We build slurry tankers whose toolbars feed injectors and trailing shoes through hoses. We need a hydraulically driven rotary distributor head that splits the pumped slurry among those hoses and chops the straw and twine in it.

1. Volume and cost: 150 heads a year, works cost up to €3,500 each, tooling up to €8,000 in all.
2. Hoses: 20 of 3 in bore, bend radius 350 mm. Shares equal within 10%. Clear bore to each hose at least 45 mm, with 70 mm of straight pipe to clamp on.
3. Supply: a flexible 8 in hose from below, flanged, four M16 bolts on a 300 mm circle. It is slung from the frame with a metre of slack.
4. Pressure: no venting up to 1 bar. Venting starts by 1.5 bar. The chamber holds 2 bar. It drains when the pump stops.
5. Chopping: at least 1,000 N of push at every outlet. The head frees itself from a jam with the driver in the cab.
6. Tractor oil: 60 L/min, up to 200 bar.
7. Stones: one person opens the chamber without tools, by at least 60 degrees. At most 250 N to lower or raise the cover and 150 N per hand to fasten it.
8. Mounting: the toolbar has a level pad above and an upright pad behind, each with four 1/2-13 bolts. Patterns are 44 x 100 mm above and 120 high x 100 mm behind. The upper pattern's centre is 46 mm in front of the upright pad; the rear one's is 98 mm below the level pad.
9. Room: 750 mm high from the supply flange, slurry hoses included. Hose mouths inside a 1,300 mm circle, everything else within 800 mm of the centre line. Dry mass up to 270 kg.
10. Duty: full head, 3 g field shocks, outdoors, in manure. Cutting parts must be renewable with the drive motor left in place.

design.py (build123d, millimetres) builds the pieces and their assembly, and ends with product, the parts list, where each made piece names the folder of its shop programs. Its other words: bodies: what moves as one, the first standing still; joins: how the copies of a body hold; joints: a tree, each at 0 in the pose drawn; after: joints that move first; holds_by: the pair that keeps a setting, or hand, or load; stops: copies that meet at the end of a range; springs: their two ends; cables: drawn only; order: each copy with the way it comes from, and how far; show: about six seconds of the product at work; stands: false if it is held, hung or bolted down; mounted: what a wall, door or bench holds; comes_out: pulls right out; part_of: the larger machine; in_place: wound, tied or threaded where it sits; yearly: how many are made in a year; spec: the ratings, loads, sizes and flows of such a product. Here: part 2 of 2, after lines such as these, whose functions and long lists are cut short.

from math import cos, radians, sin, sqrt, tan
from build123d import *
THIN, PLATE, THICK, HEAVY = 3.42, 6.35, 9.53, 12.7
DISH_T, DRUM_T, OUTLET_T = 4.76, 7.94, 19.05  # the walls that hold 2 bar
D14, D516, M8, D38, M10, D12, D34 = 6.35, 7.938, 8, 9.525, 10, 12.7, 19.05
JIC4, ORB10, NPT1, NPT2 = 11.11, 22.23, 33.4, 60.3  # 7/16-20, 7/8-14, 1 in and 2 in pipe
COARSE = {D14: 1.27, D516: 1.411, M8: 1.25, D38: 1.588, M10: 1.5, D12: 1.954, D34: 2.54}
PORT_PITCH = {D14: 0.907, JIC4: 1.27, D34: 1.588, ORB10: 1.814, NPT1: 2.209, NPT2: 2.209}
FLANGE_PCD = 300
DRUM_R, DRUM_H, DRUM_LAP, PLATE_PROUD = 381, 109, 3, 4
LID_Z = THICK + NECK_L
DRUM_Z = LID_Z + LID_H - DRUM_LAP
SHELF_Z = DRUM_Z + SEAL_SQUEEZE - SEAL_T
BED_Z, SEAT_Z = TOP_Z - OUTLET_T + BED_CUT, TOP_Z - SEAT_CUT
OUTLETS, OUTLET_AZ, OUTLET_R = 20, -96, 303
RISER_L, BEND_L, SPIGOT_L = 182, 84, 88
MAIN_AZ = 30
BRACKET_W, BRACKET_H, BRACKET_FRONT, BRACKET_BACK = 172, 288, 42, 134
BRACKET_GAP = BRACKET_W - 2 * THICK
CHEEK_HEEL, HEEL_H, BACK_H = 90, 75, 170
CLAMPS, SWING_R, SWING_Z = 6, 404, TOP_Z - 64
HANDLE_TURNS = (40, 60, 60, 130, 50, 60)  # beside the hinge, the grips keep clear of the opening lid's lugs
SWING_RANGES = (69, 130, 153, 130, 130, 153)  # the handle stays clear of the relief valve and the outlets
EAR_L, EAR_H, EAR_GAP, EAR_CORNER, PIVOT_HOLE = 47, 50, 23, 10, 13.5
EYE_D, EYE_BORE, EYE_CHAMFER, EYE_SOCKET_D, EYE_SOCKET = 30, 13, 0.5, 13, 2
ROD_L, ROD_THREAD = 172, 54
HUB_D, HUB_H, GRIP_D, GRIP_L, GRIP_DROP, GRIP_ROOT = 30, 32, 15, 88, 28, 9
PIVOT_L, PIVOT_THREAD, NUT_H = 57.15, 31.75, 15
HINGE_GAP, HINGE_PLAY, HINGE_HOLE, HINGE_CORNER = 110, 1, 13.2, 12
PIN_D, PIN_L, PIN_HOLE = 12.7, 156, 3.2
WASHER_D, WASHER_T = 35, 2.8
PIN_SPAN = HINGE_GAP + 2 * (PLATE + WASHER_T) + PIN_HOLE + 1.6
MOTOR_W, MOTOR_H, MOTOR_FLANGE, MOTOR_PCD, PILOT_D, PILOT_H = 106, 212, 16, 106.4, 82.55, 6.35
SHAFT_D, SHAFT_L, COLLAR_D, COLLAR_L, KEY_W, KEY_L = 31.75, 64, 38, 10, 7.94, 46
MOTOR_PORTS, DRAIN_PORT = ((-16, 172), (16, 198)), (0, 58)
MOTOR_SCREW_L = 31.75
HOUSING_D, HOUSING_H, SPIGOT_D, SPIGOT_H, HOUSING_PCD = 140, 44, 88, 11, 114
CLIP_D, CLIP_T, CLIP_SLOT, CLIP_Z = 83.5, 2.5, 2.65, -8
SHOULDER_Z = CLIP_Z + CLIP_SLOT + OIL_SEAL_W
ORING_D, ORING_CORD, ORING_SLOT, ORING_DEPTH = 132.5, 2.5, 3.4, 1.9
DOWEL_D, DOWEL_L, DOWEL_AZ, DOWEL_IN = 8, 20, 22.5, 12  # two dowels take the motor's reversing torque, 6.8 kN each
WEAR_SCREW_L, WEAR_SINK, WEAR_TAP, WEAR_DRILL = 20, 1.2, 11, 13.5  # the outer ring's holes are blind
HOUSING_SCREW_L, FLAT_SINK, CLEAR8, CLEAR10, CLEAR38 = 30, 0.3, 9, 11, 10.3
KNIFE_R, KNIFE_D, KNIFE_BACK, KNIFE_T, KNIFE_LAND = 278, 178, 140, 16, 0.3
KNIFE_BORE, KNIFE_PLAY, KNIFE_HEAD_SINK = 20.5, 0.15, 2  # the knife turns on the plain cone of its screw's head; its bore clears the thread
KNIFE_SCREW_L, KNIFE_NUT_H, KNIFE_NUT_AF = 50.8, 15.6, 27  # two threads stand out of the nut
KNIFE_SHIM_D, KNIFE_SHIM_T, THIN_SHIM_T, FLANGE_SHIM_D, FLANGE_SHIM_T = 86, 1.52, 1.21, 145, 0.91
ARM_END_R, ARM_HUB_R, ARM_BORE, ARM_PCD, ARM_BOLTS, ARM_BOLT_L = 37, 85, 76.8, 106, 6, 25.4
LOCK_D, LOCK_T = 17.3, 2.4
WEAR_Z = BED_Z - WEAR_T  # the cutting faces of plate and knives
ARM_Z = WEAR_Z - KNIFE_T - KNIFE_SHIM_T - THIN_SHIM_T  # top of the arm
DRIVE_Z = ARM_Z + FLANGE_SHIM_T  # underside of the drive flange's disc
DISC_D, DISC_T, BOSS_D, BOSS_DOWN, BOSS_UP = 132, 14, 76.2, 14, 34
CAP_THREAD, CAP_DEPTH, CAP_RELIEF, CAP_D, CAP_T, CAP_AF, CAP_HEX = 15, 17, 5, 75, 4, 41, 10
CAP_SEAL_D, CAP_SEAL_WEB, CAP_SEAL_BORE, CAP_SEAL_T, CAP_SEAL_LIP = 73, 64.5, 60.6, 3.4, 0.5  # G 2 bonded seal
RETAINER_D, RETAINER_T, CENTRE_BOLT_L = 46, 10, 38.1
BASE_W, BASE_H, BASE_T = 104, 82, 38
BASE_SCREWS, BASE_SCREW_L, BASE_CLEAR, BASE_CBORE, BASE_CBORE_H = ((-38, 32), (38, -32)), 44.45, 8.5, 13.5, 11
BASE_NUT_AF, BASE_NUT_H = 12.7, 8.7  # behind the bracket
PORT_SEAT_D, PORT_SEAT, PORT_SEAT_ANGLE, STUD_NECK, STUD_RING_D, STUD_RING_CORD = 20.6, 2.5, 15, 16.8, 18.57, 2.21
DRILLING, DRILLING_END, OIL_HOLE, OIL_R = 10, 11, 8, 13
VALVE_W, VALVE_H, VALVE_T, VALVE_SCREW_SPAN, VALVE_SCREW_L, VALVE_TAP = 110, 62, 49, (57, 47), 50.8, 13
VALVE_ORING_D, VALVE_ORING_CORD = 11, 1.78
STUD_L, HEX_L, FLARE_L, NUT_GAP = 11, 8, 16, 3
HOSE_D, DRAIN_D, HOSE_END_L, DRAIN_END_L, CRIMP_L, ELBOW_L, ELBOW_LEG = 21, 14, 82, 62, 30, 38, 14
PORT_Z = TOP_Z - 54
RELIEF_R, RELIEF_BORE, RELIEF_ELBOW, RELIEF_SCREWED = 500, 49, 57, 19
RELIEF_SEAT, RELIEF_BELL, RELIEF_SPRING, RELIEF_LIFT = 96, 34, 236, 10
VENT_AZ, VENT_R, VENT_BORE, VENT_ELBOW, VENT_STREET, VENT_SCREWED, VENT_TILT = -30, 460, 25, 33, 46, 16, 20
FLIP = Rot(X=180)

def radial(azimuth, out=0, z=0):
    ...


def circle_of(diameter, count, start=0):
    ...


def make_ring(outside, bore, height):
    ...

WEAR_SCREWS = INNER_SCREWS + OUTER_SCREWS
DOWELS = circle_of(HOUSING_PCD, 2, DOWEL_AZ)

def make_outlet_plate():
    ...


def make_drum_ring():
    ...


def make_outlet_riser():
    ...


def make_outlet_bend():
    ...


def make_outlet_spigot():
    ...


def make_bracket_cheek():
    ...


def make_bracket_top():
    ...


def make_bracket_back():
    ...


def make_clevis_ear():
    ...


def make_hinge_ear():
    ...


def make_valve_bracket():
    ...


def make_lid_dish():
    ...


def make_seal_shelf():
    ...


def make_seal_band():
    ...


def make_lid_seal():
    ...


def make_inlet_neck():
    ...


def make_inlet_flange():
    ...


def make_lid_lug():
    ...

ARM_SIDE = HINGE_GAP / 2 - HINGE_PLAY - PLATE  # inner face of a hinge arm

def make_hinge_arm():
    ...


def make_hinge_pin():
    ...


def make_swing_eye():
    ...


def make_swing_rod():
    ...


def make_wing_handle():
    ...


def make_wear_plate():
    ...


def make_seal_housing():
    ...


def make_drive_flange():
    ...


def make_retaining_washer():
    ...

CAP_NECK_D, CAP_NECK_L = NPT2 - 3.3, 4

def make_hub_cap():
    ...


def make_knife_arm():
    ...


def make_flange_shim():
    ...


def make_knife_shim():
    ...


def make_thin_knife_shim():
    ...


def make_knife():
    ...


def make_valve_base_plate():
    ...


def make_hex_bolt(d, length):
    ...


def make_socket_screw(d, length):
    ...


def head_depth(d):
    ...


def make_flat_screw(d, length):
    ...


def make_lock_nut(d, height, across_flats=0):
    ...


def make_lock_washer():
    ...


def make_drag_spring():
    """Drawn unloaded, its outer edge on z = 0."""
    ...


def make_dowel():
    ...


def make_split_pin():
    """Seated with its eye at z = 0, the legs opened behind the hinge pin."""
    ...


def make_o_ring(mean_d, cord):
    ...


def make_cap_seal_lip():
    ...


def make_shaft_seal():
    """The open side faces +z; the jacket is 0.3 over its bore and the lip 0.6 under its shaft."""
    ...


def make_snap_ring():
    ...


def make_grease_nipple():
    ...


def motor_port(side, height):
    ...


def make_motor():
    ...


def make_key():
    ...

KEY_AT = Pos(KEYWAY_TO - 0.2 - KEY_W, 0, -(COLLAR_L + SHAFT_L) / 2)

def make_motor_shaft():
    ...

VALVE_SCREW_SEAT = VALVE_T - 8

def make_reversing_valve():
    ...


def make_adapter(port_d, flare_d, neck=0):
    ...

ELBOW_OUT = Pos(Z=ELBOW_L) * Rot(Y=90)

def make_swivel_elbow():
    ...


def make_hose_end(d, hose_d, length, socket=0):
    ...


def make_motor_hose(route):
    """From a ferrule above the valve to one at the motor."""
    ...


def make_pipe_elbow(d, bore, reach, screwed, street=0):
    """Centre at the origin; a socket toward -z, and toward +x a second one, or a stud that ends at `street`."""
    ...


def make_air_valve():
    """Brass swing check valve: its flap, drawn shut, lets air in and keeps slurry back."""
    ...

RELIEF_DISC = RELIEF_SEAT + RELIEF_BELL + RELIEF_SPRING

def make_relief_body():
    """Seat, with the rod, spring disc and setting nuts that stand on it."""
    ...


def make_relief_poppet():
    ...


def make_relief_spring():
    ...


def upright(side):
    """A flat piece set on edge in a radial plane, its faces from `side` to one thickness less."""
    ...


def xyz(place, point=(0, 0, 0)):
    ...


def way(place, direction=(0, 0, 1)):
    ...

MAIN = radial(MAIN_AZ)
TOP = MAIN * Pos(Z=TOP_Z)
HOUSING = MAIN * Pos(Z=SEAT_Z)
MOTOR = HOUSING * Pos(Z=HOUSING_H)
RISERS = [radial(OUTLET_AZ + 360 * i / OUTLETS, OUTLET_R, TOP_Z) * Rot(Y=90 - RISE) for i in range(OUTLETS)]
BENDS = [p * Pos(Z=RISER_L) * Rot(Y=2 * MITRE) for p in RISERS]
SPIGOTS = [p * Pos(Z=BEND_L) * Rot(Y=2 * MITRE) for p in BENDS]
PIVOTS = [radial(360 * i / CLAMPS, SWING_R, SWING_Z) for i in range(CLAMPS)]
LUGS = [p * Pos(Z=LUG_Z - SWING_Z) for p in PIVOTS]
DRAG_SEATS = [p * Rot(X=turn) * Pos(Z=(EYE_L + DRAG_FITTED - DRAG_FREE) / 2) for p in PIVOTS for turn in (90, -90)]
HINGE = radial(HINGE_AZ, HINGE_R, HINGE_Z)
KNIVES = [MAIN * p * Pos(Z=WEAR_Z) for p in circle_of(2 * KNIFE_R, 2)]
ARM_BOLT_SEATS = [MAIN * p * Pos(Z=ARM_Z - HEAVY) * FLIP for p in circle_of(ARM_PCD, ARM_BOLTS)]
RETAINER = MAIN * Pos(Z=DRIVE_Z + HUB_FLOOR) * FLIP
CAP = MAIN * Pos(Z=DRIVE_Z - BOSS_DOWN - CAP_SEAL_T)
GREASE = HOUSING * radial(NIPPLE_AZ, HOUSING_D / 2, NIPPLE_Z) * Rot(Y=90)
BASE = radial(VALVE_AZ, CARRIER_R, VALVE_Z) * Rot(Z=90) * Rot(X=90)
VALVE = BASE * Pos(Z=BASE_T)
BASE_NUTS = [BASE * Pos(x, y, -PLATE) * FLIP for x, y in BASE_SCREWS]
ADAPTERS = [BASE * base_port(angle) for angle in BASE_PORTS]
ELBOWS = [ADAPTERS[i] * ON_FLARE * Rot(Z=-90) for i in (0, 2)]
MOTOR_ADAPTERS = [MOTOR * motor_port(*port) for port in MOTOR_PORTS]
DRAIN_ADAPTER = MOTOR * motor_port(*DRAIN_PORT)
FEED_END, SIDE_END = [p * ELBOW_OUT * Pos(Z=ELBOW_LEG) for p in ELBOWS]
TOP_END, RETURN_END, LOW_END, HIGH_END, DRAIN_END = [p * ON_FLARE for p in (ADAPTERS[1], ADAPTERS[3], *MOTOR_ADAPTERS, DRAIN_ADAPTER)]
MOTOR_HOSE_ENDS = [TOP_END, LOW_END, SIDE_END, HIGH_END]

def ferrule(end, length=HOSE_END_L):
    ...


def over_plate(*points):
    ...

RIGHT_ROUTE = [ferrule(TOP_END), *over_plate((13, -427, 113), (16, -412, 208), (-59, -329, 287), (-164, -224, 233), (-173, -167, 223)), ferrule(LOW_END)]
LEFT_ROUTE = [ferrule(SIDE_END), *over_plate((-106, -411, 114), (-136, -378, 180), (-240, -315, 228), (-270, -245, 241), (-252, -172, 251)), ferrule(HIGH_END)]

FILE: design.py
FEED_ROUTE = over_plate((128, -442, -260), (166, -462, -390))
RETURN_ROUTE = over_plate((-22, -444, -252), (-125, -478, -380))
DRAIN_ROUTE = over_plate((-142, -125, 92), (-152, -235, 70), (-186, -312, 38), (-197, -385, -14), (-220, -416, -90), (-243, -416, -190), (-298, -416, -400))

RELIEF_NIPPLE_L = RELIEF_R - RELIEF_ELBOW + RELIEF_SCREWED - DRUM_R

VENT_NIPPLE_L = VENT_R - VENT_ELBOW + VENT_SCREWED - DRUM_R
RELIEF_NIPPLE = radial(MAIN_AZ, DRUM_R, PORT_Z) * Rot(Y=90)
RELIEF_TURN = RELIEF_NIPPLE * Pos(Z=RELIEF_R - DRUM_R) * Rot(Z=-90)
RELIEF = RELIEF_TURN * Rot(Y=90) * Pos(Z=RELIEF_ELBOW) * Rot(Z=90)
VENT_NIPPLE = radial(VENT_AZ, DRUM_R, PORT_Z) * Rot(Y=90)
VENT_FIRST = VENT_NIPPLE * Pos(Z=VENT_R - DRUM_R) * Rot(Z=180 + VENT_TILT)
VENT_SECOND = VENT_FIRST * Rot(Y=90) * Pos(Z=VENT_STREET + VENT_ELBOW - VENT_SCREWED) * Rot(Z=90)
VENT = VENT_SECOND * Rot(Y=90) * Pos(Z=VENT_STREET - VENT_SCREWED)

if __name__ == "__main__":
    riser, bend, spigot = make_outlet_riser(), make_outlet_bend(), make_outlet_spigot()
    cheek, ear, hinge_ear, hinge_arm, lug = make_bracket_cheek(), make_clevis_ear(), make_hinge_ear(), make_hinge_arm(), make_lid_lug()
    drag_spring, eye, rod, handle = make_drag_spring(), make_swing_eye(), make_swing_rod(), make_wing_handle()
    pivot_bolt, pivot_nut = make_hex_bolt(D12, PIVOT_L), make_lock_nut(D12, NUT_H)
    washer, split_pin = make_ring(WASHER_D, 13.5, WASHER_T), make_split_pin()
    housing_screw, wear_screw = make_flat_screw(M10, HOUSING_SCREW_L), make_flat_screw(M8, WEAR_SCREW_L)
    motor_screw, base_nut = make_socket_screw(D12, MOTOR_SCREW_L), make_lock_nut(D516, BASE_NUT_H, BASE_NUT_AF)
    knife, knife_shim, thin_shim, dowel = make_knife(), make_knife_shim(), make_thin_knife_shim(), make_dowel()
    knife_screw, knife_nut = make_flat_screw(D34, KNIFE_SCREW_L), make_lock_nut(D34, KNIFE_NUT_H, KNIFE_NUT_AF)
    arm_bolt, lock_washer = make_hex_bolt(D38, ARM_BOLT_L), make_lock_washer()
    base_screw, valve_screw = make_socket_screw(D516, BASE_SCREW_L), make_socket_screw(D14, VALVE_SCREW_L)
    port_ring, stud_ring = make_o_ring(VALVE_ORING_D, VALVE_ORING_CORD), make_o_ring(STUD_RING_D, STUD_RING_CORD)
    adapter, motor_adapter = make_adapter(D34, D34, STUD_NECK), make_adapter(ORB10, D34)
    elbow, hose_end = make_swivel_elbow(), make_hose_end(D34, HOSE_D, HOSE_END_L)
    motor_hose_end = make_hose_end(D34, HOSE_D, HOSE_END_L, CRIMP_L)
    street_elbow = make_pipe_elbow(NPT1, VENT_BORE, VENT_ELBOW, VENT_SCREWED, VENT_STREET)
    assembly = Compound(children=[
        TOP * Pos(Z=-OUTLET_T) * make_outlet_plate(),  # Outlet plate-1
        Pos(Z=DRUM_Z) * make_drum_ring(),  # Drum ring-1
        *[p * riser for p in RISERS],  # Outlet riser
        *[p * bend for p in BENDS],  # Outlet bend
        *[p * spigot for p in SPIGOTS],  # Outlet spigot
        *[TOP * upright(y) * cheek for y in (-BRACKET_GAP / 2, BRACKET_W / 2)],  # Bracket cheek
        TOP * Pos((BRACKET_FRONT + BRACKET_BACK) / 2, 0, BRACKET_H - HEAVY) * make_bracket_top(),  # Bracket top-1
        TOP * Pos(BRACKET_BACK, 0, BRACKET_H - HEAVY - BACK_H / 2) * Rot(Y=-90) * make_bracket_back(),  # Bracket back-1
        *[p * upright(y) * ear for p in PIVOTS for y in (-EAR_GAP / 2, EAR_GAP / 2 + PLATE)],  # Clevis ear
        *[HINGE * upright(y) * hinge_ear for y in (-HINGE_GAP / 2, HINGE_GAP / 2 + PLATE)],  # Hinge ear
        BASE * make_valve_bracket(),  # Valve bracket-1
        RELIEF_NIPPLE * make_ring(NPT2, RELIEF_BORE, RELIEF_NIPPLE_L),  # Relief nipple-1
        VENT_NIPPLE * make_ring(NPT1, VENT_BORE, VENT_NIPPLE_L),  # Air nipple-1
        Pos(Z=LID_Z) * make_lid_dish(),  # Lid dish-1
        Pos(Z=SHELF_Z - PLATE) * make_seal_shelf(),  # Seal shelf-1
        Pos(Z=SHELF_Z) * make_seal_band(),  # Seal band-1
        Pos(Z=SHELF_Z) * make_lid_seal(),  # Lid seal-1
        Pos(Z=THICK) * make_inlet_neck(),  # Inlet neck-1
        MAIN * make_inlet_flange(),  # Inlet flange-1
        *[p * lug for p in LUGS],  # Lid lug
        *[HINGE * upright(y) * hinge_arm for y in (-ARM_SIDE, ARM_SIDE + PLATE)],  # Hinge arm
        HINGE * upright(0) * make_hinge_pin(),  # Hinge pin-1
        *[HINGE * upright(y) * washer for y in (-HINGE_GAP / 2 - PLATE, HINGE_GAP / 2 + PLATE + WASHER_T)],  # Hinge washer
        *[HINGE * Pos(0, y, PIN_D / 2) * split_pin for y in (-PIN_SPAN / 2, PIN_SPAN / 2)],  # Split pin
        *[p * drag_spring for p in DRAG_SEATS],  # Drag spring
        *[p * upright(0) * eye for p in PIVOTS],  # Swing eye
        *[p * Pos(Z=EYE_SOCKET - EYE_D / 2) * FLIP * rod for p in PIVOTS],  # Swing rod
        *[p * Rot(Z=turn) * handle for p, turn in zip(LUGS, HANDLE_TURNS)],  # Wing handle
        *[p * upright(-EAR_GAP / 2 - PLATE) * pivot_bolt for p in PIVOTS],  # Pivot bolt
        *[p * upright(EAR_GAP / 2 + PLATE) * FLIP * pivot_nut for p in PIVOTS],  # Pivot nut
        HOUSING * make_seal_housing(),  # Seal housing-1
        *[HOUSING * p * Pos(Z=DOWEL_IN) * FLIP * dowel for p in DOWELS],  # Housing dowel
        HOUSING * Pos(Z=ORING_DEPTH / 2) * make_o_ring(ORING_D, ORING_CORD),  # Housing O-ring-1
        HOUSING * Pos(Z=CLIP_Z) * make_snap_ring(),  # Snap ring-1
        HOUSING * Pos(Z=SHOULDER_Z) * FLIP * make_shaft_seal(),  # Shaft seal-1
        GREASE * make_grease_nipple(),  # Grease nipple-1
        *[MAIN * p * Pos(Z=BED_Z + FLAT_SINK) * FLIP * housing_screw for p in circle_of(HOUSING_PCD, 4)],  # Housing screw
        MOTOR * make_motor(),  # Motor-1
        MOTOR * make_motor_shaft(),  # Motor shaft-1
        MOTOR * KEY_AT * make_key(),  # Shaft key-1

        *[MOTOR * p * Pos(Z=MOTOR_FLANGE) * motor_screw for p in circle_of(MOTOR_PCD, 4, 45)],  # Motor screw
        MAIN * Pos(Z=WEAR_Z) * make_wear_plate(),  # Wear plate-1
        *[MAIN * p * Pos(Z=WEAR_Z + WEAR_SINK) * FLIP * wear_screw for p in WEAR_SCREWS],  # Wear plate screw
        MAIN * Pos(Z=DRIVE_Z) * make_drive_flange(),  # Drive flange-1
        RETAINER * make_retaining_washer(),  # Retaining washer-1
        RETAINER * Pos(Z=RETAINER_T) * lock_washer,  # Centre lock washer-1
        RETAINER * Pos(Z=RETAINER_T + LOCK_T) * make_hex_bolt(D38, CENTRE_BOLT_L),  # Centre bolt-1
        CAP * make_ring(CAP_SEAL_D, CAP_SEAL_WEB, CAP_SEAL_T),  # Cap seal ring-1
        CAP * make_cap_seal_lip(),  # Cap seal lip-1
        CAP * make_hub_cap(),  # Hub cap-1
        MAIN * Pos(Z=ARM_Z) * make_flange_shim(),  # Flange shim-1
        MAIN * Pos(Z=ARM_Z - HEAVY) * make_knife_arm(),  # Knife arm-1
        *[p * lock_washer for p in ARM_BOLT_SEATS],  # Lock washer
        *[p * Pos(Z=LOCK_T) * arm_bolt for p in ARM_BOLT_SEATS],  # Arm bolt
        *[p * knife for p in KNIVES],  # Knife
        *[p * Pos(Z=-KNIFE_T - KNIFE_SHIM_T) * knife_shim for p in KNIVES],  # Knife shim
        *[p * Pos(Z=ARM_Z - WEAR_Z) * thin_shim for p in KNIVES],  # Thin knife shim
        *[p * Pos(Z=-KNIFE_HEAD_SINK) * knife_screw for p in KNIVES],  # Knife screw
        *[p * Pos(Z=ARM_Z - HEAVY - WEAR_Z) * FLIP * knife_nut for p in KNIVES],  # Knife nut
        BASE * make_valve_base_plate(),  # Valve base plate-1
        *[BASE * Pos(x, y, BASE_T - BASE_CBORE_H) * base_screw for x, y in BASE_SCREWS],  # Base plate screw
        *[p * base_nut for p in BASE_NUTS],  # Base plate nut
        *[VALVE * p * Pos(Z=0.375 * VALVE_ORING_CORD) * port_ring for p in circle_of(2 * OIL_R, 4)],  # Port O-ring
        VALVE * make_reversing_valve(),  # Reversing valve-1
        *[VALVE * p * Pos(Z=VALVE_SCREW_SEAT) * valve_screw for p in GridLocations(*VALVE_SCREW_SPAN, 2, 2)],  # Valve screw
        *[p * adapter for p in ADAPTERS],  # Valve adapter
        *[p * Pos(Z=-STUD_RING_CORD / 2) * stud_ring for p in ADAPTERS],  # Adapter O-ring
        *[p * elbow for p in ELBOWS],  # Swivel elbow
        *[p * motor_adapter for p in MOTOR_ADAPTERS],  # Motor adapter
        DRAIN_ADAPTER * make_adapter(JIC4, JIC4),  # Drain adapter-1
        *[p * hose_end for p in (FEED_END, RETURN_END)],  # Tractor hose end
        *[p * motor_hose_end for p in MOTOR_HOSE_ENDS],  # Motor hose end
        DRAIN_END * make_hose_end(JIC4, DRAIN_D, DRAIN_END_L),  # Drain hose end-1
        Pos() * make_motor_hose(RIGHT_ROUTE),  # Right motor hose-1
        Pos() * make_motor_hose(LEFT_ROUTE),  # Left motor hose-1
        RELIEF_TURN * make_pipe_elbow(NPT2, RELIEF_BORE, RELIEF_ELBOW, RELIEF_SCREWED),  # Relief elbow-1
        RELIEF * make_relief_body(),  # Relief valve body-1
        RELIEF * Pos(Z=RELIEF_SEAT) * make_relief_poppet(),  # Relief valve poppet-1
        RELIEF * Pos(Z=RELIEF_SEAT + RELIEF_BELL) * make_relief_spring(),  # Relief valve spring-1
        *[p * street_elbow for p in (VENT_FIRST, VENT_SECOND)],  # Street elbow
        VENT * make_air_valve(),  # Air valve-1
    ])


# ---------------------------------------------------------------- product

def copies(name, count, first=1):
    return [f"{name}-{i}" for i in range(first, first + count)]


def thread(male, d, start, end, pitches=COARSE, place=Pos()):
    return {"male": male, "d": d, "pitch": pitches[d], "from": xyz(place, (0, 0, start)), "to": xyz(place, (0, 0, end))}


def port(male, d, start, end, place=Pos()):
    return thread(male, d, start, end, PORT_PITCH, place)


def made(name, material="mild steel S235", finish="zinc steel", **more):
    return {name: {"folder": name.lower().replace(" ", "_"), "material": material, "finish": finish, **more}}


def bought(name, sold_as, *threads, material="steel", finish="zinc steel", **more):
    return {name: {"bought": sold_as, "material": material, "finish": finish, **({"threads": list(threads)} if threads else {}), **more}}


def adapter_threads(port_d, flare_d, neck_l=0):
    return port(True, port_d, -neck_l, -STUD_L), port(True, flare_d, HEX_L, HEX_L + FLARE_L - 4)


def nut_thread(d):
    return port(False, d, 0, FLARE_L - 4 - NUT_GAP)


def hose_to_tractor(d, end, length, route):
    # These hoses are crimped into their ends, and run on for 3.7 to 4 m to the tractor's quick couplers
    points = [ferrule(end, length), *route]
    ways = [way(end), *[list((Vector(b) - Vector(a)).normalized()) for a, b in zip(points, points[2:] + points[-1:])]]
    return {"d": d, "finish": "black rubber", "through": [["frame", list(p), w] for p, w in zip(points, ways)]}


def put(names, direction=None, travel=60):
    names = [names] if isinstance(names, str) else names
    return {"put": names, "from": direction, "travel": travel} if direction else {"put": names}


def each(name, places, direction=(0, 0, 1), travel=60, first=1):
    return [put(f"{name}-{i}", way(p, direction), travel) for i, p in enumerate(places, first)]


S355, STAINLESS, BLADE = "structural steel S355", "stainless steel 304", "stainless steel 420"
BRIGHT = {"material": "stainless steel", "finish": "stainless steel"}
RUBBER = {"material": "rubber NBR", "finish": "black rubber"}
BLACK = {"material": "alloy steel", "finish": "blackened steel"}
MOTOR_NAME = "orbital hydraulic motor 400 cm3, 200 bar, 800 N m peak, SAE A four-bolt flange, 1-1/4 in keyed shaft"
RELIEF_NAME = "spring-loaded slurry relief valve 2 in NPT, opens at 1.3 bar, fully open at 2 bar"
CAP_SEAL_NAME = "self-centring bonded seal G 2, 60.6 x 73 x 3.4, stainless steel and nitrile"
HOSE_NAME = "compact hydraulic hose assembly 1/2 x 30 in, SAE 100R17, 210 bar, bend radius 90, #8 JIC female ends"
ABOVE, BELOW, CLAMP_NUMBERS = [0, 0, 1], [0, 0, -1], range(1, CLAMPS + 1)
SLACKEN, LID_OPEN, LID_RANGE = 1080, 75, 130  # the open lid hangs at about 75 degrees
SLURRY_BAR, OIL_BAR = 2, 200
SLACKENED = {f"handle {i}": SLACKEN for i in CLAMP_NUMBERS}
SWUNG_OUT = {f"swing {i}": 90 if i in (4, 5) else 35 for i in CLAMP_NUMBERS}  # furthest beside the hinge
MOTOR_HOSES = [["Right motor hose-1", *copies("Motor hose end", 2)], ["Left motor hose-1", *copies("Motor hose end", 2, 3)]]
CAP_SEAL = ["Cap seal ring-1", "Cap seal lip-1"]
LID_PIECES = ["Lid dish-1", "Seal shelf-1", "Seal band-1", "Lid seal-1", "Inlet neck-1", "Inlet flange-1", *copies("Lid lug", CLAMPS), *copies("Hinge arm", 2)]

product = {
    "name": "Hydraulic rotary slurry distributor, 30 in, 20 outlets",
    "yearly": 150,
    "part_of": "slurry tanker",
    "stands": False,
    "mounted": ["Bracket top-1", "Bracket back-1"],
    "pieces": {
        **made("Outlet plate", S355), **made("Drum ring", S355), **made("Outlet riser"), **made("Outlet bend"), **made("Outlet spigot"),
        **made("Bracket cheek"), **made("Bracket top"), **made("Bracket back"),
        **made("Clevis ear", S355), **made("Hinge ear"), **made("Valve bracket"),
        **made("Lid dish", S355), **made("Seal shelf"), **made("Seal band"),
        **made("Inlet neck"), **made("Inlet flange"), **made("Lid lug", S355), **made("Hinge arm"), **made("Hinge pin"),
        **made("Swing eye", S355),
        **made("Swing rod", S355, threads=[thread(True, D12, ROD_L - ROD_THREAD, ROD_L)]),
        **made("Wing handle", "ductile iron", threads=[thread(False, D12, 0, -HUB_H)]),
        **made("Seal housing", "steel C45"),
        **made("Wear plate", "wear steel 450 HB", "bright steel"),
        **made("Drive flange", BLADE, "stainless steel", threads=[port(False, NPT2, -BOSS_DOWN, CAP_DEPTH - BOSS_DOWN)]),
        **made("Hub cap", STAINLESS, "stainless steel", threads=[port(True, NPT2, CAP_NECK_L, CAP_THREAD)]),
        **made("Retaining washer", "steel C45"),
        **made("Knife arm", S355, threads=[thread(False, D34, 0, HEAVY, place=p) for p in circle_of(2 * KNIFE_R, 2)]),
        **made("Knife", BLADE, "stainless steel"),
        **made("Knife shim", STAINLESS, "stainless steel"), **made("Thin knife shim", STAINLESS, "stainless steel"),
        **made("Flange shim", STAINLESS, "stainless steel"),
        **made("Valve base plate", "steel C45", "black paint"),
        **bought("Pivot bolt", "hex bolt 1/2-13 x 2-1/4 in, grade 8, ASME B18.2.1", thread(True, D12, PIVOT_THREAD - PIVOT_L, -PIVOT_L)),
        **bought("Pivot nut", "nylon-insert lock nut 1/2-13", thread(False, D12, 0, NUT_H)),
        **bought("Drag spring", "disc spring DIN 2093 C, 28 x 14.2 x 0.8, 1.8 high unloaded, stainless",
                 material="stainless spring steel 301", finish="stainless steel", flexible=True),
        **bought("Lid seal", "30 in manway gasket, extruded nitrile cord 5/8 x 1/2 in, 50 Shore A, spliced", **RUBBER),
        **bought("Housing dowel", "hardened dowel pin 8 m6 x 20, steel, ISO 8734", material="hardened steel, 60 HRC", finish="ground steel"),
        **bought("Hinge washer", "flat washer 1/2 in, USS"),
        **bought("Split pin", "opened split pin ISO1234 3.2 x 25, zinc-plated steel", material="mild steel", set=True),
        **bought("Housing screw", "ISO10642 M10x30", **BRIGHT), **bought("Wear plate screw", "ISO10642 M8x20", **BRIGHT),
        **bought("Motor screw", "socket cap screw 1/2-13 x 1-1/4 in with nylon locking patch, ASME B18.3", thread(True, D12, 0, -MOTOR_SCREW_L)),
        **bought("Centre bolt", "hex bolt 3/8-16 x 1-1/2 in with nylon locking patch, grade 8, ASME B18.2.1", thread(True, D38, 0, -CENTRE_BOLT_L)),
        **bought("Arm bolt", "hex bolt 3/8-16 x 1 in, ASME B18.2.1", thread(True, D38, 0, -ARM_BOLT_L), **BRIGHT),
        **bought("Lock washer", "spring lock washer 3/8 in", **BRIGHT), **bought("Centre lock washer", "spring lock washer 3/8 in", **BRIGHT),
        **bought("Cap seal ring", CAP_SEAL_NAME, **BRIGHT), **bought("Cap seal lip", CAP_SEAL_NAME, **RUBBER),
        **bought("Knife screw", "socket flat head screw 3/4-10 x 2 in, ASME B18.3", thread(True, D34, -head_depth(D34), -KNIFE_SCREW_L), **BRIGHT),
        **bought("Knife nut", "thin nylon-insert lock nut 3/4-10, ASME B18.16.6 NTE", thread(False, D34, 0, KNIFE_NUT_H), **BRIGHT),
        **bought("Base plate screw", "socket cap screw 5/16-18 x 1-3/4 in, ASME B18.3", thread(True, D516, -16, -BASE_SCREW_L)),
        **bought("Base plate nut", "nylon-insert lock nut 5/16-18", thread(False, D516, 0, BASE_NUT_H)),
        **bought("Valve screw", "socket cap screw 1/4-20 x 2 in with nylon locking patch, ASME B18.3", thread(True, D14, 25.4 - VALVE_SCREW_L, -VALVE_SCREW_L), **BLACK),
        **bought("Housing O-ring", "O-ring 130 x 2.5, NBR", **RUBBER),
        **bought("Port O-ring", "O-ring AS568-012, 9.25 x 1.78, NBR", **RUBBER),
        **bought("Shaft seal", "rotary pressure shaft seal 60 x 80 x 7, NBR with a stainless spring, 5 bar", **RUBBER),
        **bought("Snap ring", "bore circlip DIN 472 80 x 2.5, groove 83.5 x 2.65", material="spring steel", finish="blackened steel", flexible=True),
        **bought("Grease nipple", "grease nipple 1/4-28 UNF, straight", port(True, D14, 0, -5)),
        **bought("Motor", MOTOR_NAME, *[port(False, ORB10, 0, -16, motor_port(*p)) for p in MOTOR_PORTS],
                 port(False, JIC4, 0, -14, motor_port(*DRAIN_PORT)), material="cast iron", finish="black paint", grams=12000),
        **bought("Motor shaft", MOTOR_NAME, thread(False, D38, -SHAFT_L, 32 - SHAFT_L), material="hardened steel", finish="bright steel"),
        **bought("Shaft key", "parallel key 5/16 x 5/16 in, ASME B17.1, steel C45", material="steel C45", finish="bright steel"),
        **bought("Reversing valve", "automatic hydraulic reversing valve with relief, subplate mounted, 60 L/min, 210 bar, set to 140 bar"),
        **bought("Valve adapter", "adapter #8 ORB male to #8 JIC male", *adapter_threads(D34, D34, PORT_SEAT)),
        **bought("Adapter O-ring", "boss O-ring AS568-908, 16.36 x 2.21, NBR 90", **RUBBER),
        **bought("Motor adapter", "adapter #10 ORB male to #8 JIC male", *adapter_threads(ORB10, D34)),
        **bought("Drain adapter", "adapter #4 ORB male to #4 JIC male", *adapter_threads(JIC4, JIC4)),
        **bought("Swivel elbow", "90 degree swivel elbow, #8 JIC female to male", nut_thread(D34),
                 port(True, D34, ELBOW_LEG - NUT_GAP, ELBOW_LEG - NUT_GAP + FLARE_L - 4, ELBOW_OUT)),
        **bought("Tractor hose end", "hydraulic hose assembly 1/2 x 144 in, 275 bar, #8 JIC female", nut_thread(D34)),
        **bought("Motor hose end", HOSE_NAME, nut_thread(D34)),
        **bought("Drain hose end", "hydraulic hose assembly 1/4 x 159 in, #4 JIC female", nut_thread(JIC4)),
        **bought("Right motor hose", HOSE_NAME, material="rubber NBR with wire braid", finish="black rubber", flexible=True),
        **bought("Left motor hose", HOSE_NAME, material="rubber NBR with wire braid", finish="black rubber", flexible=True),
        **bought("Relief nipple", "weld nipple 2 in NPT, schedule 80", port(True, NPT2, RELIEF_NIPPLE_L - 25, RELIEF_NIPPLE_L), material="mild steel S235"),
        **bought("Air nipple", "weld nipple 1 in NPT, schedule 80", port(True, NPT1, VENT_NIPPLE_L - 22, VENT_NIPPLE_L), material="mild steel S235"),
        **bought("Relief elbow", "galvanised 90 degree elbow 2 in NPT",
                 *[port(False, NPT2, RELIEF_ELBOW - RELIEF_SCREWED, RELIEF_ELBOW, leg) for leg in (FLIP, Rot(Y=90))]),
        **bought("Street elbow", "galvanised 90 degree street elbow 1 in NPT", port(False, NPT1, VENT_ELBOW - VENT_SCREWED, VENT_ELBOW, FLIP),
                 port(True, NPT1, VENT_STREET - VENT_SCREWED - 4, VENT_STREET, Rot(Y=90))),
        **bought("Air valve", "brass swing check valve 1 in NPT", port(False, NPT1, 0, VENT_SCREWED), material="brass", finish="brass"),
        **bought("Relief valve body", RELIEF_NAME, port(True, NPT2, 4, -RELIEF_SCREWED), grams=2200),
        **bought("Relief valve poppet", RELIEF_NAME, grams=900),
        **bought("Relief valve spring", RELIEF_NAME, material="spring steel", finish="black paint"),
    },
    "bodies": {
        "frame": ["Outlet plate-1"],
        "rotor": ["Motor shaft-1", "Shaft key-1", "Drive flange-1", "Retaining washer-1", "Centre lock washer-1", "Centre bolt-1",
                  *CAP_SEAL, "Hub cap-1", "Flange shim-1", "Knife arm-1",
                  *copies("Lock washer", ARM_BOLTS), *copies("Arm bolt", ARM_BOLTS),
                  *copies("Knife shim", 2), *copies("Thin knife shim", 2), *copies("Knife screw", 2), *copies("Knife nut", 2)],
        **{f"knife {i}": [f"Knife-{i}"] for i in (1, 2)},
        "lid": LID_PIECES,
        **{f"swing bolt {i}": [f"Swing eye-{i}", f"Swing rod-{i}"] for i in CLAMP_NUMBERS},
        **{f"handle {i}": [f"Wing handle-{i}"] for i in CLAMP_NUMBERS},
        "poppet": ["Relief valve poppet-1"],
    },
    # All welds are MIG: fillets, and square butts at the mitres; those that keep slurry in run all round, the drum's inside and out
    # The hub cap and the plates' countersunk screws go in with a thread locker that seals; the wear plate's bed and the pipe threads get sealant; neither is listed
    "joins": [
        *[[c, "Outlet plate-1", "weld"] for c in ["Drum ring-1", *copies("Outlet riser", OUTLETS), *copies("Bracket cheek", 2)]],
        *[[f"Outlet bend-{i}", f"Outlet {end}-{i}", "weld"] for i in range(1, OUTLETS + 1) for end in ("riser", "spigot")],
        *[[c, cheek, "weld"] for c in ("Bracket top-1", "Bracket back-1") for cheek in copies("Bracket cheek", 2)],
        ["Bracket top-1", "Bracket back-1", "weld"],
        *[[c, "Drum ring-1", "weld"] for c in [*copies("Clevis ear", 2 * CLAMPS), *copies("Hinge ear", 2), "Valve bracket-1", "Relief nipple-1", "Air nipple-1"]],
        *[[c, "Lid dish-1", "weld"] for c in ["Seal shelf-1", "Inlet neck-1", *copies("Lid lug", CLAMPS), *copies("Hinge arm", 2)]],
        ["Seal band-1", "Seal shelf-1", "weld"], ["Inlet flange-1", "Inlet neck-1", "weld"],
        *[[f"Swing rod-{i}", f"Swing eye-{i}", "weld"] for i in CLAMP_NUMBERS],
        ["Lid seal-1", "Seal shelf-1", "glue"],
        *[[c, "Seal housing-1", "press"] for c in ["Shaft seal-1", *copies("Housing dowel", 2)]],
        *[[hose, end, "crimp"] for hose, *ends in MOTOR_HOSES for end in ends],
    ],

    "joints": [
        {"name": "rotor", "type": "hinge", "on": "frame", "moves": "rotor", "at": xyz(MOTOR), "axis": ABOVE},
        *[{"name": f"knife {i}", "type": "hinge", "on": "rotor", "moves": f"knife {i}", "at": xyz(p), "axis": ABOVE} for i, p in enumerate(KNIVES, 1)],
        *[{"name": f"swing {i}", "type": "hinge", "on": "frame", "moves": f"swing bolt {i}", "at": xyz(p), "axis": way(p, (0, -1, 0)),
           "range": [0, SWING_RANGES[i - 1]], "after": {f"handle {i}": SLACKEN}, "holds_by": [f"Drag spring-{2 * i}", f"Swing eye-{i}"]}
          for i, p in enumerate(PIVOTS, 1)],
        *[{"name": f"handle {i}", "type": "screw", "on": f"swing bolt {i}", "moves": f"handle {i}", "at": xyz(p), "axis": BELOW,
           "pitch": COARSE[D12], "range": [0, 14 * 360], "comes_out": True} for i, p in enumerate(LUGS, 1)],
        # All six handles hold the lid, not one; it weighs 37 kg and is lowered by hand, with 190 N at its rim
        {"name": "lid", "type": "hinge", "on": "frame", "moves": "lid", "at": xyz(HINGE), "axis": way(HINGE, (0, -1, 0)), "range": [0, LID_RANGE],
         "holds_by": ["Wing handle-1", "Lid lug-1"], "after": {**SLACKENED, **SWUNG_OUT}},
        {"name": "relief", "type": "slide", "on": "frame", "moves": "poppet", "at": xyz(RELIEF), "axis": way(RELIEF), "range": [0, RELIEF_LIFT], "holds_by": "load"},
    ],
    "stops": [{"joint": "relief", "at": at, "between": ["Relief valve poppet-1", "Relief valve body-1"]} for at in (0, RELIEF_LIFT)],
    "springs": [{"copy": "Relief valve spring-1", "from": ["poppet", xyz(RELIEF, (0, 0, RELIEF_SEAT + RELIEF_BELL))], "to": ["frame", xyz(RELIEF, (0, 0, RELIEF_DISC))]}],
    "cables": [hose_to_tractor(HOSE_D, FEED_END, HOSE_END_L, FEED_ROUTE), hose_to_tractor(HOSE_D, RETURN_END, HOSE_END_L, RETURN_ROUTE),
               hose_to_tractor(DRAIN_D, DRAIN_END, DRAIN_END_L, DRAIN_ROUTE)],
    "order": [
        put("Outlet plate-1"),
        put("Drum ring-1", BELOW),
        put(copies("Bracket cheek", 2), ABOVE), put("Bracket back-1", way(MAIN, (1, 0, 0))), put("Bracket top-1", ABOVE),
        *each("Clevis ear", [p for p in PIVOTS for _ in range(2)], (1, 0, 0)),
        put(copies("Hinge ear", 2), way(HINGE, (1, 0, 0))), put("Valve bracket-1", way(BASE)),
        put("Relief nipple-1", way(RELIEF_NIPPLE)), put("Air nipple-1", way(VENT_NIPPLE)),
        *[step for i in range(1, OUTLETS + 1) for step in (
            {"group": f"outlet {i}", "steps": [put(f"Outlet riser-{i}"), put(f"Outlet bend-{i}", way(BENDS[i - 1])), put(f"Outlet spigot-{i}", way(SPIGOTS[i - 1]))]},
            put(f"@outlet {i}", way(RISERS[i - 1]), 300))],
        {"group": "motor", "steps": [put(["Motor-1", "Motor shaft-1"]), put("Shaft key-1", way(MAIN, (1, 0, 0)), 20)]},
        {"group": "drive", "steps": [
            put("Seal housing-1"), put(copies("Housing dowel", 2), BELOW), put("Shaft seal-1", BELOW), put("Snap ring-1", BELOW),
            put("Grease nipple-1", way(GREASE)),
            put("@motor", ABOVE, 100),
            *[{"put": [f"Motor screw-{i}"], "path": [[0, 0, MOTOR_SCREW_L + 2], way(MOTOR * p, (60, 0, 0))]} for i, p in enumerate(circle_of(MOTOR_PCD, 4, 45), 1)],
            put("Housing O-ring-1", BELOW)]},
        {"put": ["@drive"], "path": [[0, 0, SPIGOT_H + 2], way(MAIN, (-20, 0, 0)), [0, 0, 20], way(MAIN, (-20, 0, 0)), [0, 0, 300]]},
        put(copies("Housing screw", 4), BELOW),
        put("Wear plate-1", BELOW, 120), put(copies("Wear plate screw", len(WEAR_SCREWS)), BELOW),
        put("Drive flange-1", BELOW, 150), put("Retaining washer-1", BELOW, 100), put("Centre lock washer-1", BELOW, 100), put("Centre bolt-1", BELOW, 100),
        {"group": "cutter", "steps": [
            put("Knife arm-1"), put(copies("Thin knife shim", 2), ABOVE), put(copies("Knife shim", 2), ABOVE), put(copies("Knife", 2), ABOVE),
            put(copies("Knife screw", 2), ABOVE), put(copies("Knife nut", 2), BELOW)]},
        put("Flange shim-1", BELOW, 100), put("@cutter", BELOW, 120),
        put(copies("Lock washer", ARM_BOLTS), BELOW), put(copies("Arm bolt", ARM_BOLTS), BELOW), put(CAP_SEAL, BELOW), put("Hub cap-1", BELOW),
        put("Valve base plate-1", way(BASE)), put(copies("Base plate screw", 2), way(BASE)),
        *[{"put": [f"Base plate nut-{i}"], "path": [way(p, (0, 0, 12)), [0, 0, y]]} for i, (p, (_, y)) in enumerate(zip(BASE_NUTS, BASE_SCREWS), 1)],
        {"group": "lid", "steps": [
            put("Lid dish-1"), put("Seal shelf-1", ABOVE), put("Seal band-1", ABOVE), put("Inlet neck-1", BELOW), put("Inlet flange-1", BELOW),
            *each("Lid lug", LUGS, (1, 0, 0)), put(copies("Hinge arm", 2), way(HINGE, (1, 0, 0))), put("Lid seal-1", ABOVE)]},
        put("@lid", BELOW, 150),
        put("Hinge pin-1", way(HINGE, (0, 1, 0)), PIN_L),
        put("Hinge washer-1", way(HINGE, (0, -1, 0)), 25), put("Hinge washer-2", way(HINGE, (0, 1, 0)), 25), put(copies("Split pin", 2), ABOVE, 30),
        *[step for i, p in enumerate(PIVOTS, 1) for step in (
            {"group": f"swing bolt {i}", "steps": [put(f"Swing eye-{i}"), put(f"Swing rod-{i}", BELOW)]},
            put(f"@swing bolt {i}", way(p, (1, 0, 0))), put(copies("Drag spring", 2, 2 * i - 1), way(p, (1, 0, 0))),
            put(f"Pivot bolt-{i}", way(p, (0, -1, 0)), 60), put(f"Pivot nut-{i}", way(p, (0, 1, 0)), 25))],
        put(copies("Wing handle", CLAMPS), BELOW),
        put(copies("Port O-ring", 4), way(BASE)), put("Reversing valve-1", way(BASE)), put(copies("Valve screw", 4), way(BASE)),
        *each("Adapter O-ring", ADAPTERS, travel=25), *each("Valve adapter", ADAPTERS, travel=25), *each("Swivel elbow", ELBOWS, travel=25),
        *each("Motor adapter", MOTOR_ADAPTERS, travel=25), put("Drain adapter-1", way(DRAIN_ADAPTER), 25),
        *each("Tractor hose end", (FEED_END, RETURN_END), travel=20), {"put": ["Drain hose end-1"], "path": [way(DRAIN_END, (0, 0, 20)), [0, 0, 300]]},
        # Each motor hose comes with its ends crimped on, and is led between the outlets before its nuts are run on
        *each("Motor hose end", MOTOR_HOSE_ENDS, travel=20), *[{"put": [hose], "in_place": "threaded"} for hose, *_ in MOTOR_HOSES],
        put("Relief elbow-1", way(RELIEF_NIPPLE)), put(["Relief valve body-1", "Relief valve poppet-1", "Relief valve spring-1"], way(RELIEF)),
        put("Street elbow-1", way(VENT_NIPPLE)), put("Street elbow-2", way(VENT_SECOND), 20), put("Air valve-1", way(VENT), 30),
    ],
    "show": [
        {"move": {"rotor": 360, "relief": RELIEF_LIFT}, "seconds": 0.6},
        {"move": {"relief": 0, **SLACKENED}, "seconds": 1},
        {"move": SWUNG_OUT, "seconds": 0.7},
        {"move": {"lid": LID_OPEN}, "seconds": 1.2},
        {"move": {"rotor": 900, "knife 1": -270, "knife 2": -270}, "seconds": 2, "steady": True},
        {"move": {"rotor": 630, "knife 1": -135, "knife 2": -135}, "seconds": 1, "steady": True},
    ],
    "spec": {
        "size": [None, 1170, None], "grams": 240000,
        "mates": [["Inlet flange-1", f"PCD {FLANGE_PCD}"]],
        "loads": [{"in": "Drum ring-1", "bar": SLURRY_BAR}, {"in": "Lid dish-1", "bar": SLURRY_BAR}, {"in": "Valve base plate-1", "bar": OIL_BAR},
                  {"joint": "rotor", "newton_metres": 778}],
        "flows": [{"of": "slurry", "bar": SLURRY_BAR, "in": [0, 0, LID_Z - 20], "out": xyz(SPIGOTS[0], (0, 0, SPIGOT_L / 2)), "bore": 50},
                  {"of": "oil", "bar": OIL_BAR, "in": xyz(ADAPTERS[0]), "out": xyz(ADAPTERS[1]), "bore": 7}],
    },
}
